Hello,

We are a components maker with our own tool room and packing line, and we want to sell a toy under our own name. It is a solar-powered walking dinosaur robot, supplied as a kit that a child of eight or more builds by hand, with no tools and no liquid glue. We plan 100,000 kits a year. It is a cheap product. We can carry the cost of tools over several years, but we can't afford handwork on each kit.

It must run on sunlight alone, with no battery. The electrical rating is 1.2 V and 0.09 W in full sun. It should walk on a smooth, level floor at 20 to 40 strides a minute without falling over, and its mouth should move as it walks. The child sets the head and forearms by hand, and they must stay put. We want the drive to be visible from outside, because schools buy these kits to show how machines work.

Built and standing with its head lowered, it must fit a display bay 160 mm long, 60 mm wide and 90 mm high. It should weigh no more than 60 g. It will stand on hot window sills, up to 50 °C, in dry air. A child will press on the snout and on the chin, and 5 N on either must not break anything. EN 71-1 applies.

The powered body will also serve a drill vehicle and a beetle that we'll sell from the same box. Our toy drill has a hexagon shank 3 mm across flats and must turn at 75 rpm or more. The beetle has one small link that always gets lost, so please find it a place inside the dinosaur. The other parts for those two models aren't in this order.

Please tell us what you propose, and where you see weak points.

Regards,
Product manager, educational kits

## Design

**What the sun allows**

1. **Power budget.** The panel gives 1.2 V × 75 mA = 0.09 W. A coreless motor, 6 × 15 mm, is rated here at 10,000 rpm and 0.05 mN·m. That is 1,047 rad/s × 0.00005 N·m = 0.052 W, so the panel can feed it directly if the motor is at least 58% efficient. There is no switch or circuit board, and shade stops the toy.

2. **Panel on the head.** The cells measure 35 × 21 mm. At 1,000 W/m² they receive 0.74 W, so they need about 12% efficiency. A panel on the back would avoid leads across a hinge, but the head could shade it and the child couldn't aim it. On the head it tilts through 20° toward the sun.

**From 10,000 rpm to a stride**

3. **Ratio.** One crank turn is one stride. Four steps of 5 × 4 × 4 × 4 = 320 give 31 strides a minute.
   - Two steps would need about 18:1 each. On an 8-tooth pinion of module 0.4 that means a 57 mm wheel, most of the 90 mm height.
   - A worm would save wheels, but at some 35% efficiency it gives about half the torque of four spur meshes at 0.9 each (0.66 together). I want that torque for weak sun.

4. **Torque.** The cranks get 0.05 × 320 × 0.66 = 10.5 mN·m. The body weighs about 0.5 N. It rises on a 3 mm throw, and its nodding adds about 1 mm of lever, so it needs 0.5 × 4 = 2 mN·m. The factor of five covers friction and thin sun.

5. **Three equal gears, folded up.** Each compound gear has 40 and 10 teeth. The second runs loose on the crank shaft, which saves a shaft and 10 mm of case. The price is that it turns on the corners of a hexagon. The last mesh carries 10.5 / 8 = 1.3 N. On a 1.4 mm face that is 1.3 / (1.4 × 0.4 × 0.35) = 7 MPa, which is low for acetal. A higher load comes from outside: 5 N on the chin, with the mouth part open, puts about 5 × 34 × 3 / 13.5 = 38 mN·m on the crank. The tooth then sees some 24 MPa, against about 60 MPa at yield.

6. **Drill drive.** The last pinion also turns a second 40-tooth wheel, whose shaft carries a 28-tooth crown wheel. This drives a 10-tooth pinion at 31.25 × 2.8 = 88 rpm. Its socket takes the 3 mm shank in a hexagon seat that is 3.1 mm across flats down to its floor. A seat that narrowed from 3.0 to 2.9 mm would jam the shank before it is home. Three slim ribs, 0.1 mm high, bridge the 0.05 mm of play on their flats and pinch the shank by another 0.05 mm each. Their grip on the drill must be tested. In the dinosaur it idles inside the head and costs a little friction.

**Walking without falling**

7. **Leg linkage.** A leg fixed only to a crank pin would spin round it. A slot could guide it, but it slides and collects dirt. I use a 13.5 mm rocker on a post of the case. The 6 mm of crank travel swings it at least 25°, and that motion can also work the jaw. The two cranks stand 180° apart.

8. **Feet that reach past the middle.** A plain foot under each leg would end 18.4 mm short of the centreline, and the toy would fall whenever the other foot lifts. Each foot is therefore a U frame whose bars reach 7.5 mm and 12 mm beyond the centreline. Their edges are bevelled so that the other foot's bars pass over them.

**A bite from the left rocker**

9. **Jaw.** It hangs on both posts and rests by its own weight on a finger of the left rocker. A fixed link would stop the legs when a child holds the mouth shut; here the finger just drops away. A mouth held open still stops them, because the finger can't rise. At 16° open, ribs in the jaw land on shelves of the case. With 5 N on the chin, 34 mm from the posts, and the shelves at about 11 mm, the shelves take 5 × 34 / 11 = 15 N together.

**Joints for a child's hands**

10. **Snaps and presses, no screws.** Each leg passes over barbs on a split crank pin, which stand 0.3 mm proud of the leg's bore, and sloped backs let it come off again. The jaw's eyes have 4.3 mm mouths and snap over posts of 4.8 to 4.9 mm, which also keeps the rockers on. The case's prongs for the tail are only 3.2 mm long, so a knock levers it off.

11. **Poses that hold.** A leaf presses the head's 3 mm pin into a stiff hook with about 5 N (estimate). With friction of 0.3 on both sides, 2 × 5 × 0.3 × 1.5 = 4.5 N·mm. The head's weight asks 0.11 N × 20 mm = 2.2 N·mm. The forearms use a similar clip.

12. **Leads.** Two 0.6 mm leads run from the motor through three forks in the right case half and a clamp in its nose. They rise in a slack loop to 0.45 mm slits in the head, which keep a tug off the solder.

13. **Room for the other models.** The beetle's link is stowed on a peg in the tail. The case also has a second pair of split posts, side sockets and a back eye, which carry nothing in the dinosaur.

**Making 100,000 kits**

- *Case, cranks, feet, right rocker:* polycarbonate, injection moulded. It is tough enough for pegs and split posts, and clear enough to show the gears. Case walls are 1.2 mm, with draft from the joint face.
- *Head, jaw, left rocker, legs, forearms, tail pieces, drill socket, beetle link:* ABS, injection moulded. It tolerates 50 °C and takes strong colour. The jaw needs two slides for its eyes.
- *Gears:* acetal, injection moulded, because it runs dry on steel and polycarbonate.
- *Shafts:* steel C45 wire, round or hexagon, cut to length with 0.2 mm chamfers and nickel plated.
- *Foam pads and eye stickers:* die-cut, self-adhesive.
- *Bought:* motor and panel, soldered together by their leads.
- *Repeats:* three compound gears, three round shafts, two cranks and two shaft wheels are identical within each group, which saves moulds and mistakes.

**Building it**

1. Pass the motor end first through the 8 × 14 mm window in the head's tray, stick in pads and panel, and press the leads into their slits.
2. Put the right crank into the right case half.
3. Press the pinion on the motor, and the motor into its sleeve. Lay the leads in their forks.
4. Add two round shafts, the long and short axles with their wheels, then the third and second gears.
5. Lay in the drill drive. Press on the crown wheel and add the first gear.
6. Press on the left case half, then the left crank, opposite the right one.
7. Slide in the forearms, and the head tilted 14°.
8. Close the tail round its mount and the beetle link, and plug it on.
9. Plug the feet on the legs, snap the legs on, and add the rockers.
10. Snap on the jaw and stick on the eyes.

For service, the pieces come off in reverse order. The case pulls apart at four pegs once the head, the tail and the left crank are off too.

**Check against the brief**

| Target | Verdict |
|---|---|
| 160 × 60 × 90 mm, head lowered | Met: about 138 × 51 × 78 mm |
| 60 g | Met: I aimed at 45 g; the pieces add up to about 52 g |
| 1.2 V, 0.09 W, no battery | Met by the panel's rating; the motor's efficiency is to be tested |
| 20 to 40 strides a minute | 31 at the motor's rated speed; to be tested on the floor, where the light load may let it run faster. 40 strides are 12,800 rpm: the speed at a fifth of the rated torque must be taken from the motor's curve, and the winding or the ratio changed if it is higher |
| Drill at 75 rpm, 3 mm shank | 88 rpm at the motor's rated speed; to be tested under load. The shank's seat is 3.1 mm wide down to its floor; the grip of its ribs is to be tested |
| Walks without falling | To be tested. Sideways, the middle lies 7.5 mm inside each foot's shorter bar; fore and aft, the centre of mass must still be worked out, with the head up and down |
| Moving mouth | Met: the jaw swings about 24°, the left rocker's 27° less 3° at the stop |
| Visible drive | Partly: the left case half is clear, but the left thigh hides most of the gears on the crank shaft. If a sample shows schools too little, the whole left leg, which is one moulding, must be clear too |
| Head and forearms stay put | To be tested, also after heat; by estimate the head has twice the friction it needs |
| 5 N on snout and chin | To be tested, also with the mouth part open, when the chin's load goes through the finger to the leg and gears. On the snout, 5 N puts about 5 × 47 / 12 = 20 N on the gearbox's nose; the hook and the hinge pin must be worked out for it |
| 50 °C | To be tested: the sprung leaves and the press fits may relax, so their grip after creep has to be calculated first |
| Hand assembly, age eight | To be tested; the shaft presses are the hardest step |
| Beetle link stowed | Met |
| EN 71-1 | To be tested |
| Cheap | Not costed; many moulds, little labour |

Weak spots still open:
- The jaw is near its limit at about 10 N on the chin (estimate), worst at a sharp corner of each rib, which must be rounded.
- With all play taken up, a leg's upper pin can draw about 2 mm out of its rocker (estimate). That leaves some 3 of 5 mm; whether this holds against a sideways pull is to be worked out before release.
- With all bearing play taken up, the gears' contact ratio falls to about 1.1 (estimate), so the shaft seats must be moulded accurately.

design.py (build123d, millimetres) builds the pieces and their assembly, and ends with product, the parts list, where each made piece names the folder of its shop programs. Its other words: bodies: what moves as one, the first standing still; joins: how the copies of a body hold; joints: a tree, each at 0 in the pose drawn; stops: copies that meet at the end of a range; loops: pins that close a linkage; couples: gears, screws, belts and cables; followers: pushed along until they touch; cables: drawn only; order: each copy with the way it comes from, and how far; show: about six seconds of the product at work; yearly: how many are made in a year; spec: the ratings, loads, sizes and flows of such a product; turn: leaves its place by turning; drives: what moves each axis; balances: it walks, flies, swims or balances. Part 1 of 2:

FILE: design.py
"""Solar dinosaur: one panel, one motor, a 320 : 1 gearbox, two crank-and-rocker legs and a jaw that bites."""

from math import acos, atan2, cos, degrees, hypot, pi, radians, sin, tan

from build123d import *


# Pieces of the side view lie in XY and are drawn along +Z, outward from the body's middle; the right ones are mirrored.
# An outline lists corners (x, y), rounded corners (x, y, radius) and points on an arc (x, y, VIA).
VIA = "via"
LEFT, RIGHT = 1, -1


def polar(start, length, angle):
    return start[0] + length * cos(radians(angle)), start[1] + length * sin(radians(angle))


def bearing(start, end):
    return degrees(atan2(end[1] - start[1], end[0] - start[0]))


def span(start, end):
    return hypot(end[0] - start[0], end[1] - start[1])


def seen_from(origin, point, turn=0):
    return polar((0, 0), span(origin, point), bearing(origin, point) - turn)


def arc(at, d, start, end):
    """Three outline points of a circle, from one angle to another."""
    return [polar(at, d / 2, start), (*polar(at, d / 2, (start + end) / 2), VIA), polar(at, d / 2, end)]


# Fits
DRAFT, LEAST_DRAFT = 1.0, 0.7
PLAY = 0.2  # moulded pivots and end float
JOURNAL_PLAY = 0.15  # hubs that run in the case
TIGHT = 0.04  # bores on round steel shafts
SNUG = 0.04  # play of what stands still in a seat
CRUSH, RIB_W = 0.2, 0.5  # on the diameter, over the ribs and corners that crush in the other press fits; a rib's width
SPRUNG = 0.06  # the motor's slit sleeve; a cup of the other half centres the motor's front
BARB = 0.3
LEAD_IN = 0.3

# Skeleton, in the side view (x, z)
CRANK_AXIS = (0, 31.5)
LEAN = 40  # the gearbox points nose up
THROW = 3
CRANK_ANGLE = 240  # left pin; the right one stands opposite
ROCKER = 13.5
ROCKER_ANGLE = 11

# Gear train, in the gearbox's plane, from the crank shaft
MODULE = 0.4
PRESSURE_ANGLE = 20
SHIFT = 0.4  # added on pinions, taken off wheels
BACKLASH = 0.07
ADDENDA = (0.9, 1.2)  # in modules: a pinion keeps its tip land, a wheel stays in mesh with its bearings' play taken up
DEDENDA = (1.45, 1.2)  # the flanks meet before a tip reaches a root
MOTOR_TEETH, PINION_TEETH, WHEEL_TEETH, CROWN_TEETH = 8, 10, 40, 28
CENTRES = MODULE * (PINION_TEETH + WHEEL_TEETH) / 2
CRANK_SHAFT = (0, 0)
FIRST_SHAFT = polar(CRANK_SHAFT, CENTRES, 120)
THIRD_SHAFT = polar(CRANK_SHAFT, CENTRES, 180)
CROWN_SHAFT = polar(THIRD_SHAFT, CENTRES, 135)
MOTOR_SHAFT = polar(FIRST_SHAFT, MODULE * (MOTOR_TEETH + WHEEL_TEETH) / 2, 57)
WHEEL_W, PINION_W, GEAR_HUB, HUB_D = 1.4, 4.4, 0.4, 4
FIRST_LEVEL, STAGE = 7.6, 4  # inner face of the first wheel, left of the middle; step from wheel to wheel
LAST_LEVEL = FIRST_LEVEL - 3 * STAGE
MOTOR_PINION_W, DRILL_PINION_W, DRILL_PINION_L, PINION_LEAD_IN = 2.2, 2.4, 5, 0.2
COLLAR_D, COLLAR_W = 5.4, 1.8
GATE_WELL = (3, 0.35)  # in a journal's end: diameter, depth
HUB_END = 9.6  # to either side of the middle: the hubs of the cranks, the shaft wheels and the crown wheel end here
CROWN_RING, CROWN_TOOTH = (5.5, 6.5), (0.95, 0.25)  # inner and outer radius of the teeth; their width at root and tip
CROWN_DISC, CROWN_DEPTH, CROWN_FLOOR = 1.3, (0.7, 0.4), 1.2  # depth of its teeth under and over the pitch line; the floor of its bore
CROWN_RELIEF = 0.3  # the teeth are so much lower at their outer ends, where their pitch is wider than the pinion's
CROWN_ROOT = MODULE * (PINION_TEETH / 2 + SHIFT) + CROWN_DEPTH[0]
SHAFT_D, SHAFT_L, SHAFT_PLAY, SHAFT_CHAMFER, PIN_HOLE = 2, 22, 0.08, 0.2, 1.2
HEX_AF, HEX_SHORT, HEX_LONG, HEX_MOUTH = 1.7, 2 * HUB_END - CROWN_FLOOR, 28, 2.3

# Coreless motor 6 x 15 and its leads
MOTOR_D, MOTOR_L, MOTOR_SHAFT_D, MOTOR_SHAFT_L, MOTOR_NOSE = 6, 15, 0.8, 4.5, 2.2
MOTOR_FACE, MOTOR_GRIP = 6.8, 2.8  # left of the middle; the length of the sleeve that is tight
MOTOR_CUP, MOTOR_WRAP = 3.6, 226  # the front cup's mouth, and how far it reaches round the can beside the first wheel
MOTOR_POCKET, MOTOR_CAP = (3, 12), (5, 13)  # for the pinion's hub: diameter, end
MOTOR_PINION_L = MOTOR_FACE + MOTOR_SHAFT_L - FIRST_LEVEL  # its hub ends flush with the shaft's tip
MOTOR_PINION_HUB, MOTOR_PINION_WELL, MOTOR_PINION_ENTRY = 2.4, 1.7, 1.2  # diameters of the hub and of the gate's well in it; the loose length of the bore
LEAD_D, LEAD_PITCH = 0.6, 1.4
MOTOR_RPM, MOTOR_NM, MESH_YIELD = 10000, 0.00005, 0.9

# Gearbox case
CASE_HALF, CASE_WALL, CASE_BEVEL = 11.5, 1.2, 0.8
CASE_FLOOR = CASE_HALF - CASE_WALL
CASE_REAR, CASE_NOSE, CASE_BACK = 7.5, -40, 22.4
CASE_OUTLINE = [(CASE_REAR, 25), (3, 25), (1, CASE_BACK), (-17, CASE_BACK), (-22.5, 20), (-25, 15), (-34, 15), (CASE_NOSE, 11.5), (CASE_NOSE, -4.5), (-37.5, -7),
                (-28, -8), (-19.5, -11.5), (-1, -11.5), (6, -9), (10.2, -3.5), (10.2, 3.5), (CASE_REAR, 7.5)]
CROSS_TUBE, CROSS_TUBE_D, CROSS_TUBE_END = (-20.8, 19.3), 6, 12.5
CROSS_TUBE_SLIT = (145, 7)  # its angle and its root
CASE_PEGS = [CROSS_TUBE, (-31, -4.8), (-5, -9.5), (5, 22.5)]
PEG_D, PEG_L, PEG_BOSS = 2, 2.8, 4.3
SHAFT_BOSS, SHAFT_CAP = 4.6, 12.5
CRANK_RING, CRANK_BOSS, CRANK_SEAT = 18, 7.2, 12.5
HUB_CUP_D, HUB_CUP = 6.6, 7.6  # round the hubs on the hexagon shafts: diameter, mouth
POST, POST_D, POST_BORE, POST_END = (-36, -3), 5, 2.5, 23  # carries a rocker and the jaw
POST_SLIT = 10  # its angle in the side view; it lets the post yield as the jaw snaps on
SHOULDER_D, SHOULDER = 7, 12
SOCKET, SOCKET_D, SOCKET_BORE, SOCKET_END = (-19.2, 12.9), 6.4, 4, 14  # this and the split post carry nothing in the dinosaur
SPLIT_POST, SPLIT_POST_END, SPLIT_W = (-2, 18.8), 19, 1
SPLIT_COLLAR = (5.6, 14)  # diameter, end
SIDE_RIBS = [((-14, -10.3), (-14, 0.5), 1.2), ((-27, -6), (-19.5, -9), 2.4), ((-13.6, 15.5), (-13.6, 21.2), 1.2), ((5.6, 9), (5.6, 20.5), 1.2)]  # from, to, width
RIB_H = 1
SIDE_WINDOWS, SIDE_WINDOW = [(-10.8, 19), (-7.2, 19)], (2.4, 2.6)
BACK_EYE, BACK_EYE_D, BACK_EYE_BORE, BACK_FIN_HALF = (1, 27.2), 5.4, 2.8, 1.2
BACK_FIN = [(-8, 22), (-6, 26), (0, 26), (3.4, 26), (3.4, 24.5), (0.5, 22)]
PRONGS, PRONG_D, PRONG_L = (10.6, 15.4), 3.6, 3.2  # carry the tail, and are short so that a knock levers it off
PRONG_RIB = (2.6, 1.2)  # behind each prong: depth, width
DRILL_WALLS, DRILL_WALL = (-26.7, -35.2), (1.6, 5.2)  # bearing ribs of the drill shaft
DRILL_D, DRILL_FLANGE, DRILL_BORE, DRILL_FROM, DRILL_L = 5.6, 7.2, 3.1, -36.2, 8.8  # the bore's ribs pinch a shank 3 mm across flats
DRILL_SHAFT_END, DRILL_WEB = -19.5, 0.9  # the pinion is pressed on flush with the shaft's end, the socket down to its web
LEAD_SLOT, LEAD_SLOT_W, LEAD_SLOT_DEPTH = 1, 2.6, 4.6  # in the nose of the right half
LEAD_CLAMP = 0.45  # a tongue of the left half pinches the leads to this on the slot's floor
LEAD_GUIDES = [((-11, 16), 180, 9.5), ((-23.5, 12.6), 190, 9.5), ((-36.8, LEAD_SLOT), 180, LEAD_SLOT_DEPTH - LEAD_D / 2)]  # forks in the right half: place, way and level of the leads
LEAD_FORK, LEAD_FORK_GAP = (1.3, 3.8, 1.4), 1.1  # thickness, width, height above the leads; the gap holds the two side by side
NECK, NECK_HALF, NECK_PIN_D, NECK_SEAT = (-40, 16), 4, 3, 2.95  # the head's hinge: the pin wedges in its seat
NECK_BRACE = [(-39.6, 9.6), (-36, 10.9), (-36, 9.2), (-34.4, 9.2), (-34.4, 14.4), (-39.6, 11.4)]  # inside the corner that carries the head
ARM_PIVOT, ARM_CLIP = (-31, -11), (2, 7)
ARM_GRIP, HEAD_GRIP = 0.15, 0.2  # how far a pin bends the leaf that presses it into its hook


def on_case(point):
    return polar(CRANK_AXIS, hypot(*point), bearing((0, 0), point) - LEAN)


JAW_AXIS, HEAD_AXIS, ARM_AXIS = on_case(POST), on_case(NECK), on_case(ARM_PIVOT)
HIP = polar(CRANK_AXIS, THROW, CRANK_ANGLE)
ROCKER_PIN = polar(JAW_AXIS, ROCKER, ROCKER_ANGLE)
LEG_PIN = seen_from(HIP, ROCKER_PIN)


def rocker_pin(hip):
    """Where the leg's arm and the rocker meet, for a hip on the crank circle."""
    reach, leg = span(JAW_AXIS, hip), hypot(*LEG_PIN)
    return polar(JAW_AXIS, ROCKER, bearing(JAW_AXIS, hip) + degrees(acos((ROCKER**2 + reach**2 - leg**2) / (2 * ROCKER * reach))))


RIGHT_HIP = polar(CRANK_AXIS, THROW, CRANK_ANGLE + 180)
RIGHT_ROCKER_PIN = rocker_pin(RIGHT_HIP)
RIGHT_LEG_TURN = bearing(RIGHT_HIP, RIGHT_ROCKER_PIN) - bearing(HIP, ROCKER_PIN)

# Crank
CRANK_D, CRANK_HUB_D, CRANK_T = 14, 4.4, 2.3
CRANK_BACK = CRANK_SEAT + PLAY
CRANK_FACE = CRANK_BACK + CRANK_T
CRANK_PIN_D, CRANK_SLIT, BARB_W, BARB_L = 4, 1.5, 2.4, 1.6
BARB_LEAD, BARB_BACK = 24, 45  # a leg goes on over the one slope and comes off over the other
CRANK_PIN_SOLID = 1.6  # the hub bears here, under the slit
HIP_SEAT = 21.8  # floor of the hole in the thigh
BARB_CREST = HIP_SEAT + PLAY + BARB / tan(radians(BARB_BACK))

# Leg, from the hip
LEG_BASE, LEG_WALL = 17, 1.3
THIGH_OUTLINE = [(9.8, 2.2, 2), (3.8, 10.6, VIA), (-5.2, 16.2, 3), (-16, 7.6, VIA), (-18.3, -8.9, 2), (-12.5, -13.7, VIA), (-5, -17.4, 1.5), (3, -8.5, VIA)]
THIGH_CROWN = (-1.5, 0)
THIGH_ROWS = [(0, 1), (2.5, 0.985), (4.7, 0.945), (6.3, 0.85), (7.3, 0.72), (7.9, 0.57), (8.2, 0.42), (8.4, 0.27), (8.5, 0.12)]  # height, size of the outline
THIGH_ROOM = [(-0.5, 0.9), (2, 0.89), (4, 0.855), (5.45, 0.78), (6.3, 0.67), (6.8, 0.54), (7.1, 0.4), (7.3, 0.26), (7.4, 0.12)]
THIGH_ROOM_SHIFT = (-0.3, 0.3)  # evens the wall
HIP_HOLE, HIP_HUB = 7, 9.4
SOLE = -HIP[1]
FOOT_H = 3.4
ANKLE = SOLE + FOOT_H
SHIN_FACE = 22.6
SHIN_OUTLINE = [(-1, -8.5), (3.6, -10.2, 2), (5.2, -13.3, 2), (-3.4, ANKLE), (-19, ANKLE), (-19, ANKLE + 1.3), (-13.5, ANKLE + 1.3), (-8.2, -20.4, VIA), (-5.8, -14)]
SHIN_POCKET = [(1.8, -13.3, 0.6), (3.2, -14, 0.4), (-4.2, ANKLE + 1.3), (-9.6, ANKLE + 1.3), (-7, -21.2, VIA), (-5.2, -18.6)]
FOOT_TAB, FOOT_TAB_FACE, FOOT_PEG_L = (-13.4, -3.4), 20.5, 3  # under the shin, in a notch of the foot's rail
KNEE_TAB = [(-6, -16.8), (-4.8, -17, 0.4), (-2.3, -14.2), (-3.2, -13.2), (-6, -14)]
CLAW = [(-20, ANKLE), (-20, ANKLE + 1.6), (-15.6, ANKLE + 3.4, 0.5), (-13.6, ANKLE + 2), (-14.5, ANKLE)]
CLAW_FACE, TOE_TAPER = 21.2, (-19.4, -12)
CLAW_NOTCH, CLAW_NOTCH_DEPTH = [(-16.6, ANKLE + 1), (-12.6, ANKLE + 1), (-12.6, ANKLE + 2.2), (-14, ANKLE + 2.2)], 1
PEG_CORE = (2, 0.8, 2)  # behind each of the foot's pegs: diameter, height above the peg, depth
ANKLE_BLOCK, ANKLE_BLOCK_FACE = [(-7.8, ANKLE + 2.4), (-4.8, ANKLE + 0.2), (-2.4, ANKLE + 2.6), (-4.8, ANKLE + 4.8)], 23.2
FOOT_PEGS, FOOT_PEG_D = [(-10.6, SOLE + FOOT_H / 2), (-6, SOLE + FOOT_H / 2)], 1.8
LEG_ARM_ROOT, LEG_ARM_W, LEG_ARM_TIP, LEG_ARM_FACE, LEG_PIN_D = (-7.5, 11.5), 6.8, 5.2, 19.8, 3
LEG_STEP, LEG_STEP_BACK = (3.1, 6), 14.6  # the arm's tip steps inward behind the rocker, between these distances from its long pin
LEG_STUB_D, LEG_STUB_END = 3.4, 12.2  # behind the pin; it meets the case when the thighs are pinched

# Rocker, from its post
ROCKER_EYE, ROCKER_W, ROCKER_END, ROCKER_T = 8, 6, 5.7, 2.3
ROCKER_IN, ROCKER_EYE_FACE, ROCKER_OUT = 14.7, 16.7, LEG_ARM_FACE + PLAY
ROCKER_JOG = [(6.4, ROCKER_IN), (8.4, ROCKER_IN), (8.8, ROCKER_OUT), (8.8, ROCKER_OUT + ROCKER_T), (6.9, ROCKER_OUT + ROCKER_T)]
RIGHT_ROCKER_W = 4.4

# Foot, under the hip
FOOT_FRONT, FOOT_REAR, FOOT_EDGE, RAIL_W = -21, 24, 25, 6.6
BAR_W, BAR_H, BAR_BEVEL, FOOT_CORNER = 5, 2.3, 1.1, 1.4
BAR_REACH = (7.5, 12)  # past the middle: front bar, rear bar
RAIL_POCKETS, RAIL_POCKET_W, RAIL_FLOOR = [(-18.4, -15), (-1.6, 22)], 3.8, 1.2

# Jaw, from its posts
JAW_HALF, JAW_INNER, JAW_WALL = 19.6, ROCKER_EYE_FACE + PLAY, 1.2
JAW_PLAN = [(-31.3, 15.4, 4), (-14, JAW_HALF, 20), (8, JAW_HALF)]
JAW_CHIN, JAW_DEPTH, JAW_FLOOR_END = -34, 6.8, -11.7
JAW_TOP = [(-38, 0), (-14.2, 0), (-13.4, -1.6, 1), (-11.6, -1.6, 1), (-5.6, 7.2, 1), (2.4, 8, 2)]
JAW_HEEL = [(2.6, -2.5), (0.5, -5.2, VIA), (-3, -JAW_DEPTH)]
JAW_BOSS_D, JAW_BOSS_FACE, JAW_GAP_ANGLE = 8.6, 21, 30
JAW_GAP = POST_D - 0.1 - 2 * BARB
JAW_WALL_RIB = (-15, 1, 1.6)  # inside each side wall: place, thickness, depth
JAW_OPEN = 16  # here the jaw lands on the case, short of the rocker's dead centre
JAW_LAND = (-10.2, -2.4)  # a rib lines each cheek's ramp; ahead of this corner its foot lands on the case, behind it on the rocker's finger
JAW_RIB_END, JAW_RIB_INNER = -4.2, 12.3
JAW_RIB = [(JAW_FLOOR_END, JAW_LAND[1]), JAW_LAND, polar(JAW_LAND, 2.3, JAW_GAP_ANGLE), (JAW_RIB_END, 5.4)]  # its underside
JAW_STOP, JAW_STOP_END = [(-11.5, JAW_LAND[1] + 0.1), (-2.9, JAW_LAND[1] + 0.1), (-1.4, -5.4), (-11.2, -4.1)], 13.8  # a shelf of the case, seen from the open jaw
JAW_FINGER = [polar(JAW_LAND, 7.6, JAW_GAP_ANGLE), polar(JAW_LAND, 0.3, JAW_GAP_ANGLE), (-8.8, -4.2, 0.8), (-1.6, -3.2)]  # of the left rocker; it drops away if the jaw is held shut

# Head, from its hinge
HEAD_WALL = 1.2
HEAD_NOSE, HEAD_REAR = -47, 7.2
HEAD_FRONT = [(-44.2, 16.8, 3), (-31, 19.6, 14)]  # half of the plan at the rim
HEAD_STEP = [(-15.6, 18.8), (-15, 19.8)]
HEAD_CORNER = (6.8, 18, 1.5)
HEAD_ROWS = [(-14.5, 0, 0, 0), (-3, 0.25, 0.8, 0.3), (10, 0.7, 3.2, 1.6)]  # height; how far sides, nose and rear lean in
HEAD_RIM = [(-50, -13.3), (-26.3, -13), (-24.9, -11.1, VIA), (-23.6, -12.4), (-21, -12.3, 1), (-17, -8.8, 1.5), (-8.3, -8.1, 1.5), (-3.2, -1, 1.2), (4.5, -2.6, 2), (10, -1.6)]
HEAD_TOP = [(-50, 2.5), (-22.9, 5.8, 1.5), (-20.6, 8.4, 1.5), (-8, 8.5, VIA), (10, 6.8)]
FACET_AT, FACET_LEAN, FACET_RISE = (-41.5, 16.2, 3.5), 24, 4.5  # the bevel above the cheeks
HEAD_EDGE = 0.8
NOSE_POCKET = (-40.8, 1.5)  # cored out ahead of the tray: its rear wall and its roof
PANEL_L, PANEL_W, PANEL_T, PANEL_CELLS, PANEL_FINGERS = 40, 26, 2.6, (35, 21), 9
PANEL_AT, PANEL_SLOPE, PANEL_GAP = (-18.6, 4), 6.5, 0.3  # middle of its back
PANEL_PADS, PANEL_PAD_D = [(5, -4), (5, 4)], 2.4
PAD, PAD_AT = (20, 5, 1), (3, 10.4)
TRAY_T = 1.2
TRAY_WINDOWS = [(-12.6, 12, 22), (-3.6, 2.6, 5), (4, 8, 14), (14.7, 8, 2 * (NECK_HALF + PLAY))]  # middle, length, width
TRAY_UNDER = -PAD[2] - TRAY_T
LEAD_CLIP = (-0.6, 3.2, LEAD_CLAMP)  # a slit in the tray pinches each lead ahead of its pad: middle, length, width
NECK_NOTCH, HEAD_TILT = 1.6, 20
HEAD_REST = [seen_from(NECK, (CASE_NOSE + 0.08, v), LEAN) for v in (3.6, 5)]  # where the head stands on the gearbox's nose
HEAD_CHEEK, HEAD_CHEEK_OUTLINE = 1.6, [(-10.3, 3.4), (-10, -7.6), *HEAD_REST, (-3, -2.4), (6.2, -2), (5.6, 5.4)]  # two ribs that carry the hinge pin and are the down stop
HEAD_BEAM = (-9.3, 1.2, 0.4)  # ties the cheeks to the side walls: place, thickness, foot
HEAD_OFF_TILT = 14  # the head slides off its hook only when it is tilted

# The neck, seen from the head's hinge. A stiff hook opens to the rear, across the pry of both stops
NECK_HOOK = [(-2.6, -4.8), (-1.4, -4.2), (-1.35, -0.5), (0.7, 0.9), (1.5, 1.7), (1.5, 4, 1.4), (-4.4, 4, 2.8), (-4.4, -3.8), (-3.6, -4.5)]
NECK_LEAF = [(-0.5, -1.1), (1.2, -1.1), (2.4, -1.45), (9.2, -1.45, 1.6), (11.4, -11.2), (7.4, -8.2), (7.4, -3.55, 0.6), (-0.5, -2.7)]
NECK_RIDGE = [(1.6, -4.33), (6.3, -4.33), (6.3, -7), (4, -5.2)]  # the head's rear rim lands on it at full tilt
EYE_AT, EYE_T = (-17.2, 3.3), 0.2
EYE_OUTLINE = [(0, 3.4, 0.5), (-3, 0.3, 0.5), (-1.6, -2.5, 0.5), (1.6, -2.5, 0.5), (3, 0.3, 0.5)]

# Forearm, from its shoulder
ARM_PIN_D, ARM_COLLAR_D, ARM_HEAD_D, ARM_HEAD_T = 2.6, 3.6, 4.6, 1.3
UPPER_ARM = [(-2, -0.5), (-0.5, 2, VIA), (2, 0.4), (4.7, -5.6, 0.8), (1.4, -7)]
UPPER_ARM_Z, FOREARM_FACE = (8.2, 11.2), 14
FOREARM = [(0.2, -3.2), (3.4, -3.6, 0.8), (4.2, -5.7, 0.8), (2.8, -8.1), (0.4, -9.2), (-3, -9.3), (-3.2, -11.2), (-4.6, -11), (-4.5, -7.3)]
ARM_SWING = (-75, 23.5)
# The shoulder's clip, in the gearbox's plane: a hook on the belly, and a leaf from the jaw's stop
ARM_HOOK = [(-5.4, -0.1), *arc((0, 0), ARM_PIN_D, 184, 50), (1.8, 1.5), (1.8, 3.6), (-2.6, 3.9)]
ARM_LEAF = [(-4.6, 0.1), (-5.7, ARM_GRIP - ARM_PIN_D / 2, 0.35), (0.7, ARM_GRIP - ARM_PIN_D / 2), (1.8, -1.6), (1.8, -2.3), (-7.6, -2.6), (-6.4, -0.9)]
ARM_HOOK_CORE = ((ARM_PIVOT[0] - 3.2, ARM_PIVOT[1] + 2), 1.8)  # cored from behind: place, diameter
CLIP_WAY = 3.2  # a pin slides so far into its hook

# Tail, from the notch in its root
TAIL_ROOT, TAIL_WALL = (10.5, 13.5), 1.2
TAIL_ROWS = [  # a point of the back, a point of the belly, place of the crease between them; half widths at back, crease and belly
    ((9, 10), (-11.5, -11.5), 0.6, 9.6, 11, 7.5),
    ((13, 7.5), (-4, -19), 0.56, 9.5, 11, 7.8),
    ((19, 3.8), (8, -21), 0.56, 9.3, 10.7, 7.8),
    ((25.5, 0.6), (22, -19.6), 0.56, 8.8, 9.9, 7.2),
    ((32.5, 0.2), (36.5, -15.8), 0.58, 7.9, 8.8, 6),
    ((39.5, 2), (45, -8.8), 0.6, 6.6, 7.2, 4.8),
    ((46, 5.3), (50.6, -1.4), 0.6, 5.2, 5.6, 3.8),
    ((52.4, 9.4), (54.8, 6.4), 0.55, 3.6, 3.8, 2.8)]
TAIL_TRIM = [(15, 14), (6.3, 4.8), (3.6, 3.9), (4.5, -2.4, VIA), (-2.6, -3.9), (-13, -15.2), (-5, -28), (60, -28), (55, 4), (53, 8.4, 1), (46, 14)]
TAIL_END_WALL = [(3, 3), (4.8, 2.6), (7.2, 3.8), (16, 13), (12, 15), (3, 6)]  # closes the root above the notch
TAIL_SEAM, TAIL_SEAM_W, TAIL_SEAM_DEPTH = [(23.6, 5), (25.6, -0.4), (25.2, -11), (19.5, -22)], 0.6, 0.25
TAIL_PEGS = [(10.6, 5.6), (-5.5, -10.5), (41, -3)]
TAIL_BOSS, TAIL_VENT = {LEFT: 4.4, RIGHT: 3.4}, 1.2  # sockets in the left half, pegs on the right
TAIL_SLOT, TAIL_SLOT_HALF = ((29.4, 0), 5, 6), 1.4  # middle, length, height
TAIL_RIDGE, TAIL_RIDGE_HALF = [(25.2, 0), (25.6, 2.1, 0.4), (32.8, 2, 0.4), (33.8, -0.4), (29, -0.8)], 2.6  # frames the slot
TAIL_BEVEL = ((0.2, 0.2), 20, 12.2, 65)  # round the notch: middle, diameter at a height, angle
MOUNT_PLATE, MOUNT_PEGS, MOUNT_HALF, MOUNT_PEG_D, MOUNT_PEG_L, MOUNT_T = 17.5, (8.5, 19.5), 3, 2.4, 3.5, 2.6
PINCER_PEG, PINCER_PEG_D, PINCER_EYE, PINCER_T = (10, -12.5), 3.8, 6.8, 2.2  # the beetle's link, stowed
PINCER_OUTLINE = [(2, -1.6), (21, -1.6), (24.2, 0.2), (22.4, 2.6), (20.6, 1), (18.6, 1), (17.6, 3), (16.2, 2.8), (16.4, 1.6), (2, 1.6)]
PINCER_ANGLE, PINCER_BOSS = 28, 5


def outline(points):
    """A face from a list of corners and arc points."""
    runs = zip([points[-1], *points], points, [*points[1:], points[0]])
    edges = [Edge.make_three_point_arc(a[:2], b[:2], c[:2]) if b[-1] == VIA else Edge.make_line(b[:2], c[:2]) for a, b, c in runs if c[-1] != VIA]
    with BuildSketch() as sketch:
        make_face(edges)
        for x, y, radius in (p for p in points if len(p) == 3 and p[2] != VIA):
            fillet(sketch.vertices().sort_by_distance((x, y, 0))[0], radius)
    return sketch.face()


def slab(points, z0, z1, taper=0):
    """An outline drawn from z0 to z1; it narrows on the way by the taper."""
    with BuildPart() as part:
        extrude(outline(points), amount=abs(z1 - z0), dir=(0, 0, 1))
        if taper:
            draft([face for face in part.faces() if abs(face.normal_at().Z) < 0.5], Plane.XY, taper)
    return Pos(0, 0, z0) * (part.part if z1 > z0 else part.part.mirror(Plane.XY))


def pin(at, d, z0, z1, taper=0, tip=0):
    """A round pin, boss or hole of diameter d at z0; it narrows toward z1, and ends there in a chamfer."""
    way, end = (1 if z1 > z0 else -1), d / 2 - abs(z1 - z0) * tan(radians(taper))
    crest = [(end, z1 - way * tip), (end - tip, z1)] if tip else [(end, z1)]
    with BuildPart() as part:
        with BuildSketch(Plane.XZ):
            Polygon((0, z0), (d / 2, z0), *crest, (0, z1), align=None)
        revolve(axis=Axis.Z)
    return Pos(at[0], at[1], 0) * part.part


def bore(at, d, mouth, floor):
    """A cored hole of diameter d at its floor, which opens toward its mouth by the least draft."""
    return pin(at, d + 2 * abs(mouth - floor) * tan(radians(LEAST_DRAFT)), mouth, floor, LEAST_DRAFT)


def oblong(at, length, width, radius=None):
    """The corners of a rectangle about a point."""
    corners = [(at[0] + i * length / 2, at[1] + j * width / 2) for i, j in ((-1, -1), (1, -1), (1, 1), (-1, 1))]
    return [(*corner, radius) for corner in corners] if radius else corners


def strip(start, end, width, end_width=None):
    """The corners of a bar between two points."""
    across, end_width = bearing(start, end) + 90, end_width or width
    return [polar(start, -width / 2, across), polar(end, -end_width / 2, across), polar(end, end_width / 2, across), polar(start, width / 2, across)]


def across(points, y0, y1):
    """An outline of the side view (x, z), drawn across the body from y0 to y1."""
    return Plane.XZ.location * slab(points, -y1, -y0)


def both_sides(half, front, rear=None):
    """A whole plan from its right half, closed by an arc at the front and an arc or a line at the rear."""
    other = [(p[0], -p[1], *p[2:]) for p in half]
    return [*other, *([(rear, 0, VIA)] if rear is not None else []), *half[::-1], (front, 0, VIA)]


def hexagon(across_flats):
    return [polar((0, 0), across_flats / 2 / cos(pi / 6), 30 + 60 * k) for k in range(6)]


def plug(at, hole, z0, z1):
    """A peg of six sides; every other corner stands out and crushes in a round hole."""
    corners = [polar(at, hole / 2 + (-TIGHT if k % 2 else CRUSH / 2), 60 * k) for k in range(6)]
    return slab(corners, z0, z1) & pin(at, hole + 2 * CRUSH, z0, z1, tip=LEAD_IN + CRUSH)


def ribbed(across_flats, sides):
    """A bore whose flats centre a shaft; every other flat has a rib that the shaft crushes."""
    points = []
    for k in range(sides):
        rib = [(across_flats / 2, -RIB_W / 2), ((across_flats - CRUSH) / 2, 0), (across_flats / 2, RIB_W / 2)]
        points += turned([*([] if k % 2 else rib), (across_flats / 2, across_flats / 2 * tan(pi / sides))], 360 * k / sides)
    return points


def sleeve(at, d, inside, z0, z1, toward, wrap=180):
    """Part of a tube, on the side toward which no wheel passes."""
    ends = toward - wrap / 2, toward + wrap / 2
    return slab([*arc(at, d, *ends), *arc(at, inside, *ends[::-1])], z0, z1, LEAST_DRAFT)


def lead_in(at, d, z, way=1):
    """The chamfer at a bore's mouth, d across at z."""
    return pin(at, d, z, z + way * min(d / 3, 0.6), 40)


def turned(points, angle, at=(0, 0)):
    """An outline turned about the origin and set at a point."""
    return [(*polar(at, hypot(*p[:2]), bearing((0, 0), p) + angle), *p[2:]) for p in points]


def involute_teeth(teeth, shift):
    """The outline of a spur gear with a tooth on +X; each flank is an arc through three points of the involute."""
    pitch = MODULE * teeth / 2
    base, root = pitch * cos(radians(PRESSURE_ANGLE)), pitch - MODULE * (DEDENDA[shift < 0] - shift)
    tip = pitch + MODULE * (shift + ADDENDA[shift < 0])
    thickness = MODULE * (pi / 2 + 2 * shift * tan(radians(PRESSURE_ANGLE))) - BACKLASH / 2

    def half_angle(radius):
        involute = lambda angle: tan(angle) - angle
        return degrees(thickness / (2 * pitch) + involute(radians(PRESSURE_ANGLE)) - involute(acos(min(1, base / radius))))

    start = max(base, root)
    flank = [*([(root,)] if root < base else []), (start,), ((start + tip) / 2, VIA), (tip,)]
    return [(*polar((0, 0), radius, 360 * k / teeth + way * half_angle(radius)), *via)
            for k in range(teeth) for way in (-1, 1) for radius, *via in flank[::-way]]


# ---- Head ----

TRAY = Pos(PANEL_AT[0], 0, PANEL_AT[1]) * Rot(0, -PANEL_SLOPE, 0)  # the panel's back


def facet(side, wall=0):
    """The plane of the bevel above a cheek; its normal points outward."""
    along = Vector(cos(radians(FACET_RISE)), 0, sin(radians(FACET_RISE)))
    up = Vector(-along.Z, 0, along.X)
    normal = Vector(0, -side, 0) * cos(radians(FACET_LEAN)) + up * sin(radians(FACET_LEAN))
    return Plane((FACET_AT[0], -side * FACET_AT[1], FACET_AT[2]), x_dir=along, z_dir=normal).offset(-wall)


def head_body(wall=0):
    """The head's walls, lofted from the rim up; with a wall, the room inside them."""
    with BuildPart() as body:
        plans = []
        for z, lean, nose, rear in HEAD_ROWS:
            front = [(x + (nose + wall) * (k == 0), y - lean - wall, r - wall) for k, (x, y, r) in enumerate(HEAD_FRONT)]
            step = [(x + lean / 2, y - lean - wall) for x, y in HEAD_STEP[:1 if wall else 2]]
            corner = (HEAD_CORNER[0] - rear - wall, HEAD_CORNER[1] - lean - wall, HEAD_CORNER[2] - wall / 2)
            plans.append(Pos(0, 0, z) * outline(both_sides([*front, *step, corner], HEAD_NOSE + nose + wall, HEAD_REAR - rear - wall)))
        loft(plans)
        for side in (LEFT, RIGHT):
            split(bisect_by=facet(side, wall), keep=Keep.BOTTOM)
    return body.part


def head_room(wall=HEAD_WALL):
    """The room under the tray and in the nose."""
    grow = HEAD_WALL - wall
    under = slab(oblong((0, 0), 120, 60), -20, 10).split(Plane(TRAY).offset(TRAY_UNDER + grow), Keep.BOTTOM)
    nose = slab(oblong((NOSE_POCKET[0] - 10 + grow, 0), 20, 60), -4, NOSE_POCKET[1] + grow, DRAFT)
    return head_body(wall) & (under + nose)


def under_rim(reach=60):
    front, rear = HEAD_RIM[0][1], HEAD_RIM[-1][1]
    return across([(-reach, front), *HEAD_RIM, (reach, rear), (reach, -reach), (-reach, -reach)], -reach, reach)


def neck_notch():
    return slab(oblong((HEAD_REAR, 0), 8, 2 * NECK_HALF + 1), -6, NECK_NOTCH, 2 * DRAFT)


def hinge_window():
    """The room over the hinge pin, open through the tray."""
    return slab(oblong((0, 0), NECK_PIN_D + 0.3, 2 * NECK_HALF + 0.9), 7, 0, DRAFT)


def head_ribs():
    """The two cheeks of the hinge, and the beam across them."""
    x, thickness, foot = HEAD_BEAM
    with BuildPart() as ribs:
        for side in (LEFT, RIGHT):
            add(slab(oblong((0, side * (NECK_HALF + PLAY + HEAD_CHEEK / 2)), 30, HEAD_CHEEK), 6, -11, LEAST_DRAFT))
        add(across(HEAD_CHEEK_OUTLINE, -10, 10), mode=Mode.INTERSECT)
        add(slab(oblong((x, 0), thickness, 2 * HEAD_CORNER[1]), 3.4, foot, LEAST_DRAFT) & head_body(HEAD_WALL / 3))
    return ribs.part


def panel_recess():
    middle = TRAY * Pos(0, 0, PANEL_T / 2)
    walls = slab(oblong((middle.position.X, 0), PANEL_L + 2 * PANEL_GAP + 0.4, PANEL_W + 2 * PANEL_GAP + 0.3, 1), 10, -1, DRAFT)
    return walls.split(Plane(TRAY).offset(-PAD[2]), Keep.TOP)


def make_head():
    with BuildPart() as head:
        add(head_body())
        add(across([*HEAD_TOP, (HEAD_TOP[-1][0], 20), (HEAD_TOP[0][0], 20)], -30, 30), mode=Mode.SUBTRACT)
        crown = [face for face in head.faces() if face.normal_at().Z > 0.6]
        brim = [edge for face in crown for edge in face.edges() if sum(edge in other.edges() for other in crown) == 1]
        fillet([edge for edge in brim if edge.center().X < 0], HEAD_EDGE)
        add(head_room(), mode=Mode.SUBTRACT)
        add(under_rim(), mode=Mode.SUBTRACT)
        add(neck_notch(), mode=Mode.SUBTRACT)
        add(panel_recess(), mode=Mode.SUBTRACT)
        for middle, length, width in TRAY_WINDOWS:
            add(slab(oblong((PANEL_AT[0] + middle, 0), length, width, 0.8), -3, 8), mode=Mode.SUBTRACT)
        for _, y in PANEL_PADS:
            add(slab(oblong((PANEL_AT[0] + LEAD_CLIP[0], y), *LEAD_CLIP[1:]), -3, 8), mode=Mode.SUBTRACT)
        add(head_ribs())
        add(hinge_window(), mode=Mode.SUBTRACT)
        add(Plane.XZ.location * pin((0, 0), NECK_PIN_D, -NECK_HALF - 1, NECK_HALF + 1))
    return head.part


def make_panel():
    with BuildPart() as panel:
        add(slab(oblong((0, 0), PANEL_L, PANEL_W, 1.5), 0, PANEL_T))
        fillet(panel.faces().sort_by(Axis.Z)[-1].edges(), 1.2)  # the epoxy's meniscus
        add(slab(oblong((0, 0), *PANEL_CELLS), PANEL_T - 0.3, PANEL_T), mode=Mode.SUBTRACT)
        for at in PANEL_PADS:
            add(pin(at, PANEL_PAD_D, 0, 0.1), mode=Mode.SUBTRACT)
    return panel.part


def make_panel_conductors():
    with BuildPart() as conductors:
        with BuildSketch(Plane.XY.offset(PANEL_T)):
            with GridLocations(0, PANEL_CELLS[1] / PANEL_FINGERS, 1, PANEL_FINGERS):
                Rectangle(PANEL_CELLS[0] - 2, 0.15)
            with Locations((1 - PANEL_CELLS[0] / 2, 0)):
                Rectangle(1.2, PANEL_CELLS[1] - 1)  # bus bar
        extrude(amount=-0.1)
        for at in PANEL_PADS:
            add(pin(at, PANEL_PAD_D, 0, 0.1))
    return conductors.part


def make_panel_cells():
    with BuildPart() as cells:
        add(slab(oblong((0, 0), *PANEL_CELLS), PANEL_T - 0.3, PANEL_T))
        add(make_panel_conductors(), mode=Mode.SUBTRACT)
    return cells.part


def make_foam_pad():
    with BuildPart() as pad:
        with BuildSketch():
            RectangleRounded(PAD[0], PAD[1], 0.5)
        extrude(amount=PAD[2])
    return pad.part


def make_eye():
    with BuildPart() as eye:
        extrude(outline(EYE_OUTLINE), amount=EYE_T)
    return eye.part


def eye_place(side):
    plane = facet(side)
    centre = plane.intersect(Axis((EYE_AT[0], 0, EYE_AT[1]), (0, 1, 0)))
    return Plane(centre, x_dir=plane.x_dir * side, z_dir=plane.z_dir).location


# ---- Jaw ----

def jaw_body(wall=0):
    """The jaw's bowl, widest at the height of its posts; with a wall, the room inside it."""
    def plan(z, inset, chin):
        side = JAW_HALF - JAW_INNER - JAW_WALL if wall else 0
        half = [(JAW_PLAN[0][0] + inset + chin + wall, JAW_PLAN[0][1] - inset - wall, JAW_PLAN[0][2] - wall), *((p[0], p[1] - inset - wall - side, *p[2:]) for p in JAW_PLAN[1:])]
        return Pos(0, 0, z) * outline(both_sides(half, JAW_CHIN + inset + chin + wall))

    slope = tan(radians(DRAFT))
    with BuildPart() as body:
        if wall:
            loft([plan(wall - JAW_DEPTH, (JAW_DEPTH - wall) * slope, 1.2), plan(10, -10 * slope, -2.5)])
        else:
            loft([plan(-JAW_DEPTH, 2 * JAW_DEPTH * slope, 1.6), plan(0, 0, 0), plan(10, 10 * slope, 1)], ruled=True)
            fillet([edge for edge in body.faces().sort_by(Axis.Z)[0].edges() if edge.center().X < 0], 1.2)
    return body.part


def jaw_gap():
    return strip((0, 0), polar((0, 0), JAW_BOSS_D, JAW_GAP_ANGLE), JAW_GAP)


def jaw_throat():
    """The opening behind the floor; it rises to the undersides of the ribs."""
    rear = slab(oblong((JAW_RIB_END + 9, 0), 20, 2 * JAW_INNER + 0.4), -9, 0, DRAFT)
    front = slab(oblong(((JAW_FLOOR_END + JAW_RIB_END) / 2, 0), JAW_RIB_END - JAW_FLOOR_END + 0.2, 2 * JAW_INNER + 0.8), -9, 8, LEAST_DRAFT)
    return rear + (front & across([(JAW_FLOOR_END - 1, -9), (JAW_FLOOR_END - 1, JAW_LAND[1]), *JAW_RIB[1:], (JAW_RIB_END, -9)], -30, 30))


def make_jaw():
    profile = across([*JAW_TOP, *JAW_HEEL, (-4, -9), (JAW_TOP[0][0], -9)], -30, 30)
    ramp = across([*JAW_RIB, (JAW_RIB_END, 9), (JAW_FLOOR_END + 0.2, 9)], -30, 30) & profile
    x, thickness, depth = JAW_WALL_RIB
    with BuildPart() as jaw:
        add(jaw_body())
        add(profile, mode=Mode.INTERSECT)
        add(Plane.XZ.location * pin((0, 0), JAW_BOSS_D, 0, JAW_BOSS_FACE, tip=0.4))
        add(Plane.XZ.location * pin((0, 0), JAW_BOSS_D, 0, -JAW_BOSS_FACE, tip=0.4))
        add(jaw_body(JAW_WALL), mode=Mode.SUBTRACT)
        add(jaw_throat(), mode=Mode.SUBTRACT)
        for side in (LEFT, RIGHT):
            add(slab(oblong((0, side * (JAW_RIB_INNER + JAW_INNER + 1) / 2), 30, JAW_INNER + 1 - JAW_RIB_INNER), JAW_LAND[1] - 0.1, 9, DRAFT) & ramp)
            add(slab(oblong((x, side * JAW_INNER), thickness, 2 * depth), JAW_WALL / 2 - JAW_DEPTH, -1, DRAFT))
        add(Plane.XZ.location * pin((0, 0), POST_D + PLAY, -30, 30), mode=Mode.SUBTRACT)
        add(across(jaw_gap(), -30, 30), mode=Mode.SUBTRACT)
    return jaw.part


# ---- Legs ----

def thigh_body(rows, grow=0):
    """The thigh's dome, lofted through its outline at shrinking sizes."""
    base = Pos(-THIGH_CROWN[0], -THIGH_CROWN[1]) * outline(THIGH_OUTLINE)
    with BuildPart() as body:
        loft([Pos(*THIGH_CROWN, LEG_BASE + height + grow) * base.scale(size + grow / 15, about=(0, 0, 0)) for height, size in rows])
    return body.part


def thigh_room(grow=0):
    return Pos(*THIGH_ROOM_SHIFT) * thigh_body(THIGH_ROOM, grow)


def leg_recesses():
    """The hollows of the inner face: in the shin, behind the claw and behind the foot's pegs."""
    d, rise, depth = PEG_CORE
    cores = [pin((x, y + rise), d, LEG_BASE, LEG_BASE + depth, DRAFT) for x, y in FOOT_PEGS]
    return [slab(SHIN_POCKET, LEG_BASE, SHIN_FACE - LEG_WALL, DRAFT), slab(CLAW_NOTCH, LEG_BASE, LEG_BASE + CLAW_NOTCH_DEPTH), *cores]

def make_leg(side):
    way = bearing(LEG_ARM_ROOT, LEG_PIN)
    arm_end, step = (polar(LEG_PIN, -back, way) for back in LEG_STEP)
    tip = strip(step, LEG_PIN, LEG_ARM_TIP)
    toe = across([(TOE_TAPER[0], CLAW_FACE + 0.1), (TOE_TAPER[1], SHIN_FACE), (TOE_TAPER[0], SHIN_FACE)], ANKLE - 1, ANKLE + 3)
    with BuildPart() as leg:
        add(thigh_body(THIGH_ROWS))
        add(slab(SHIN_OUTLINE, LEG_BASE, SHIN_FACE, DRAFT) - toe)
        add(slab(KNEE_TAB, LEG_BASE + 1, SHIN_FACE + 0.7, DRAFT))
        add(slab(CLAW, LEG_BASE, CLAW_FACE, DRAFT))
        add(slab(ANKLE_BLOCK, SHIN_FACE, ANKLE_BLOCK_FACE, 45))
        # The arm, its stepped tip, the rocker's pin and the stub behind it
        add(slab(strip(LEG_ARM_ROOT, arm_end, LEG_ARM_W, LEG_ARM_TIP + 0.3), LEG_BASE, LEG_ARM_FACE, DRAFT))
        add(slab([tip[0], *arc(LEG_PIN, LEG_ARM_TIP, way - 90, way + 90), tip[3]], LEG_BASE, LEG_STEP_BACK))
        add(pin(LEG_PIN, LEG_PIN_D, LEG_BASE, ROCKER_OUT + ROCKER_T + PLAY, LEAST_DRAFT, LEAD_IN))
        add(pin(LEG_PIN, LEG_STUB_D, LEG_STEP_BACK, LEG_STUB_END, DRAFT, LEAD_IN))
        add(slab([(FOOT_TAB[0], SOLE + 0.4), (FOOT_TAB[1], SOLE + 0.4), (FOOT_TAB[1], ANKLE), (FOOT_TAB[1] - 1, ANKLE + 1), (FOOT_TAB[0], ANKLE + 1)], LEG_BASE, FOOT_TAB_FACE, DRAFT))
        for at in FOOT_PEGS:
            add(plug(at, FOOT_PEG_D, FOOT_TAB_FACE, FOOT_TAB_FACE + FOOT_PEG_L))
        add(leg_recesses(), mode=Mode.SUBTRACT)
        # The hollow of the thigh, and in it the hub, which snaps over the crank pin
        add(thigh_room() - pin((0, 0), HIP_HUB, HIP_SEAT + 6, HIP_SEAT - LEG_WALL, DRAFT), mode=Mode.SUBTRACT)
        add(pin((0, 0), HIP_HOLE, HIP_SEAT - LEG_WALL, CRANK_FACE + PLAY, DRAFT))
        add(pin((0, 0), HIP_HOLE + 0.2, HIP_SEAT + 6, HIP_SEAT, DRAFT), mode=Mode.SUBTRACT)
        add(pin((0, 0), CRANK_PIN_D + PLAY, CRANK_FACE, HIP_SEAT + 1), mode=Mode.SUBTRACT)
        add(lead_in((0, 0), CRANK_PIN_D + PLAY + 2 * LEAD_IN, CRANK_FACE + PLAY), mode=Mode.SUBTRACT)
        if side == RIGHT:
            mirror(about=Plane.XY, mode=Mode.REPLACE)
    return leg.part


def make_left_leg():
    return make_leg(LEFT)


def make_right_leg():
    return make_leg(RIGHT)


def make_foot(side):
    """A U frame that opens inward; its bars are bevelled, so that those of the other foot pass over them."""
    inner, corner = RAIL_W - FOOT_EDGE, FOOT_CORNER
    rail = [(FOOT_FRONT, inner + 2), (FOOT_FRONT, corner - FOOT_EDGE), (FOOT_FRONT + corner, -FOOT_EDGE), (FOOT_REAR - corner, -FOOT_EDGE), (FOOT_REAR, corner - FOOT_EDGE),
            (FOOT_REAR, inner + 2), (FOOT_REAR - BAR_W - 1, inner + 2), (FOOT_REAR - BAR_W - 3, inner), (FOOT_FRONT + BAR_W + 2, inner), (FOOT_FRONT + BAR_W + 0.8, inner + 2)]
    with BuildPart() as foot:
        add(slab(rail, 0, FOOT_H, DRAFT))
        chamfer(foot.faces().sort_by(Axis.Z)[-1].edges(), 0.4)
        for x, reach in zip((FOOT_FRONT + BAR_W / 2 + 0.2, FOOT_REAR - BAR_W / 2 - 0.2), BAR_REACH):
            edge = [(BAR_W / 2, inner + 0.2), (BAR_W / 2, reach - corner), (BAR_W / 2 - corner, reach)]
            bar = [*((x + dx, y) for dx, y in edge), *((x - dx, y) for dx, y in edge[::-1])]
            add(slab(bar, 0, BAR_H - BAR_BEVEL))
            add(slab(bar, BAR_H - BAR_BEVEL, BAR_H, 45))
        for start, end in RAIL_POCKETS:
            add(slab(oblong(((start + end) / 2, RAIL_W / 2 - FOOT_EDGE), end - start, RAIL_POCKET_W), FOOT_H, RAIL_FLOOR, DRAFT), mode=Mode.SUBTRACT)
        add(slab(oblong((sum(FOOT_TAB) / 2, 5 - FOOT_TAB_FACE), FOOT_TAB[1] - FOOT_TAB[0] + PLAY, 10), -1, FOOT_H + 1), mode=Mode.SUBTRACT)
        for x, z in FOOT_PEGS:
            add(Plane.XZ.location * pin((x, z - SOLE), FOOT_PEG_D, FOOT_TAB_FACE - 1, FOOT_EDGE + 1), mode=Mode.SUBTRACT)
        if side == RIGHT:
            mirror(about=Plane.XZ, mode=Mode.REPLACE)
    return foot.part


def make_left_foot():
    return make_foot(LEFT)


def make_right_foot():
    return make_foot(RIGHT)


def make_rocker(side):
    """A long hub at each end keeps it square on the post and on the leg's pin. The left one carries the finger on which the jaw lies."""
    width = ROCKER_W if side == LEFT else RIGHT_ROCKER_W
    with BuildPart() as rocker:
        add(pin((0, 0), ROCKER_EYE, ROCKER_IN, ROCKER_EYE_FACE))
        add(pin((0, 0), SHOULDER_D + 0.4, ROCKER_IN, SHOULDER + PLAY, DRAFT))
        bar, jog, end = strip((0, 0), (ROCKER, 0), width), ROCKER_JOG[1][0] - 0.4, ROCKER_END / 2
        add(slab(strip((0, 0), (jog, 0), width), ROCKER_IN, ROCKER_EYE_FACE, DRAFT))
        add(slab(bar, ROCKER_IN, ROCKER_OUT + ROCKER_T, DRAFT) & across(ROCKER_JOG, -width, width))
        add(slab([(jog, 0.2 - width / 2), (ROCKER, -end), (ROCKER + end, 0, VIA), (ROCKER, end), (jog, width / 2 - 0.2)], ROCKER_OUT, ROCKER_OUT + ROCKER_T))
        add(pin((ROCKER, 0), ROCKER_END - 0.1, ROCKER_OUT, LEG_BASE + PLAY, DRAFT))
        add(pin((0, 0), POST_D + PLAY, SHOULDER, ROCKER_OUT, LEAST_DRAFT), mode=Mode.SUBTRACT)
        add(lead_in((0, 0), POST_D + PLAY + LEAD_IN, SHOULDER + PLAY), mode=Mode.SUBTRACT)
        add(pin((ROCKER, 0), LEG_PIN_D + PLAY, LEG_BASE, ROCKER_OUT + ROCKER_T, LEAST_DRAFT), mode=Mode.SUBTRACT)
        add(lead_in((ROCKER, 0), LEG_PIN_D + PLAY + LEAD_IN, LEG_BASE + PLAY), mode=Mode.SUBTRACT)
        if side == LEFT:
            add(slab(turned(JAW_FINGER, -ROCKER_ANGLE), ROCKER_IN, ROCKER_EYE_FACE))
        else:
            mirror(about=Plane.XY, mode=Mode.REPLACE)
    return rocker.part


def make_jaw_link():
    return make_rocker(LEFT)


def make_right_link():
    return make_rocker(RIGHT)


def make_forearm(side):
    with BuildPart() as arm:
        add(slab(UPPER_ARM, *UPPER_ARM_Z))
        add(slab(FOREARM, UPPER_ARM_Z[1] - 0.4, FOREARM_FACE))
        chamfer(arm.faces().sort_by(Axis.Z)[-1].edges(), LEAD_IN)
        add(pin((0, 0), ARM_COLLAR_D, UPPER_ARM_Z[0], ARM_CLIP[1] + PLAY))
        add(pin((0, 0), ARM_PIN_D, ARM_CLIP[1] + PLAY, ARM_CLIP[0] - PLAY))
        add(pin((0, 0), ARM_HEAD_D, ARM_CLIP[0] - PLAY, ARM_CLIP[0] - PLAY - ARM_HEAD_T, tip=LEAD_IN))
        if side == RIGHT:
            mirror(about=Plane.XY, mode=Mode.REPLACE)
    return arm.part


def make_left_forearm():
    return make_forearm(LEFT)


def make_right_forearm():
    return make_forearm(RIGHT)


# ---- Tail ----

def tail_body(wall=0):
    """Half of the tail, lofted through a fan of sections; with a wall, the room inside it."""
    rows, slope, sections = list(TAIL_ROWS), tan(radians(1.5 * DRAFT)), []
    if wall > TAIL_SEAM_DEPTH:  # the room ends short of the tip
        mix = lambda a, b: tuple(map(mix, a, b)) if isinstance(a, tuple) else a + 0.65 * (b - a)
        rows[-1] = mix(rows[-2], rows[-1])
    for back, belly, crease, w_back, w_crease, w_belly in rows:
        height = span(back, belly)
        small = min(1, (height - 2 * wall) / 16)
        base = -1 if wall else 0
        points = [(wall + base * slope, base), (wall + w_back * slope, w_back - wall, 0.9 * small), (crease * height, w_crease - wall, 4 * small),
                  (height - wall - w_belly * slope, w_belly - wall, 2.2 * small), (height - wall - base * slope, base)]
        way = Vector(belly[0] - back[0], belly[1] - back[1], 0).normalized()
        sections.append(Plane((*back, 0), x_dir=way, z_dir=way.cross(Vector(0, 0, 1))).location * outline(points))
    with BuildPart() as body:
        loft(sections)
    return body.part


def mount_seats():
    return [seen_from(TAIL_ROOT, (MOUNT_PLATE, v), LEAN) for v in MOUNT_PEGS]


def tail_bosses(side):
    """What stands in a half's room: the end wall, and bosses for its pegs, the mount and the pincer link."""
    top = TAIL_ROWS[0][4]
    with BuildPart() as bosses:
        add(slab(TAIL_END_WALL, top, -1, DRAFT))
        for at in TAIL_PEGS:
            add(pin(at, TAIL_BOSS[side], top, 0, DRAFT))
        for at in mount_seats():
            add(pin(at, MOUNT_PEG_D + 2.4, top, MOUNT_HALF, DRAFT))
            add(pin(at, MOUNT_PEG_D, MOUNT_HALF, MOUNT_HALF + MOUNT_PEG_L + PLAY), mode=Mode.SUBTRACT)
            add(pin(at, PEG_D, MOUNT_HALF, top, DRAFT), mode=Mode.SUBTRACT)
        add(pin(PINCER_PEG, PINCER_BOSS, top, PINCER_T / 2, DRAFT))
        add(pin(PINCER_PEG, PEG_D - 0.2, 0, top, DRAFT), mode=Mode.SUBTRACT)
    return bosses.part


def make_tail(side):
    with BuildPart() as tail:
        add(tail_body())
        seam = [*((x - TAIL_SEAM_W / 2, y) for x, y in TAIL_SEAM), *((x + TAIL_SEAM_W / 2, y) for x, y in TAIL_SEAM[::-1])]
        add(slab(seam, -0.5, 15) - tail_body(TAIL_SEAM_DEPTH), mode=Mode.SUBTRACT)
        add(slab(TAIL_RIDGE, 0, TAIL_RIDGE_HALF, DRAFT))
        middle, d, height, angle = TAIL_BEVEL
        add(pin(middle, d, height, height - 3, angle), mode=Mode.SUBTRACT)
        add(tail_body(TAIL_WALL) - tail_bosses(side), mode=Mode.SUBTRACT)
        add(slab(TAIL_TRIM, -1, 15, DRAFT), mode=Mode.INTERSECT)
        add(slab(oblong(*TAIL_SLOT), -1, TAIL_SLOT_HALF), mode=Mode.SUBTRACT)
        if side == LEFT:
            for at in TAIL_PEGS:
                add(pin(at, PEG_D, 0, PEG_L + 0.4), mode=Mode.SUBTRACT)
            for at in TAIL_PEGS[:2]:
                add(pin(at, TAIL_VENT + 0.2, 12, PEG_L, DRAFT), mode=Mode.SUBTRACT)
        else:
            for at in TAIL_PEGS:
                add(plug(at, PEG_D, 0, -PEG_L))
            add(pin(PINCER_PEG, PINCER_PEG_D, PINCER_T / 2, PLAY - PINCER_T / 2, tip=LEAD_IN) - pin(PINCER_PEG, PEG_D - 0.1, -2, 2, DRAFT))
            mirror(about=Plane.XY, mode=Mode.REPLACE)
    return tail.part


def make_left_tail():
    return make_tail(LEFT)


def make_right_tail():
    return make_tail(RIGHT)


def make_tail_mount():
    """Two sockets for the gearbox's prongs under a plate with four pegs; Z runs along the sockets, toward the pegs."""
    middle, mouth = sum(MOUNT_PEGS) / 2, CASE_REAR - MOUNT_PLATE
    with BuildPart() as mount:
        add(slab(oblong((0, middle), 2 * MOUNT_HALF, MOUNT_PEGS[1] - MOUNT_PEGS[0] + 4, 1), -MOUNT_T / 2, MOUNT_T / 2))
        for v in PRONGS:
            add(pin((0, v), 2 * MOUNT_HALF - 0.1, -MOUNT_T / 2, mouth, LEAST_DRAFT))
            add(pin((0, v), PRONG_D, mouth, mouth + PRONG_L + PLAY), mode=Mode.SUBTRACT)
            add(pin((0, v), PRONG_D + LEAD_IN, mouth, mouth + 0.5, 30), mode=Mode.SUBTRACT)
            add(pin((0, v), PRONG_D - 0.8, MOUNT_T / 2, mouth + PRONG_L, DRAFT), mode=Mode.SUBTRACT)
        for v in MOUNT_PEGS:
            for side in (LEFT, RIGHT):
                add(Plane.YZ.location * plug((v, 0), MOUNT_PEG_D, side * MOUNT_HALF, side * (MOUNT_HALF + MOUNT_PEG_L)))
    return mount.part


def make_pincer_link():
    with BuildPart() as link:
        with BuildSketch():
            Circle(PINCER_EYE / 2)
            add(outline(PINCER_OUTLINE))
            add(outline(ribbed(PINCER_PEG_D, 8)), mode=Mode.SUBTRACT)
        extrude(amount=PINCER_T)
    return link.part


# ---- Gearbox ----

def case_room(wall=CASE_WALL):
    with BuildPart() as room:
        extrude(offset(outline(CASE_OUTLINE), -wall, kind=Kind.INTERSECTION, mode=Mode.PRIVATE), amount=CASE_HALF - wall, dir=(0, 0, 1))
        draft([face for face in room.faces() if abs(face.normal_at().Z) < 0.5], Plane.XY, DRAFT)
    return room.part


def along_drill(u):
    """The place of a piece on the drill drive, whose Z points to the gearbox's nose."""
    return Plane((u, CROWN_SHAFT[1], 0), x_dir=(0, 0, 1), z_dir=(-1, 0, 0)).location


def lead_fork(at, way, level):
    """A fork on the case's floor; the two leads are pressed into it."""
    thickness, width, height = LEAD_FORK
    top = level - height
    fork = slab(turned(oblong((0, 0), thickness + 0.1, width), way, at), CASE_FLOOR, top, LEAST_DRAFT)
    return fork - slab(turned(oblong((0, 0), 2 * thickness, LEAD_FORK_GAP), way, at), top, level + LEAD_D / 2)


def peg_floor(side):
    """How deep a peg's boss is cored from outside; the right half has the sockets."""
    return CASE_WALL + (PEG_L + PLAY if side == RIGHT else PLAY)


def prong_notch():
    return slab(oblong((CASE_REAR - CASE_WALL / 2, sum(PRONGS) / 2), CASE_WALL + 0.6, PRONGS[1] - PRONGS[0] + PRONG_D + CRUSH + PLAY), 0, PRONG_D / 2 + PLAY / 2, DRAFT)
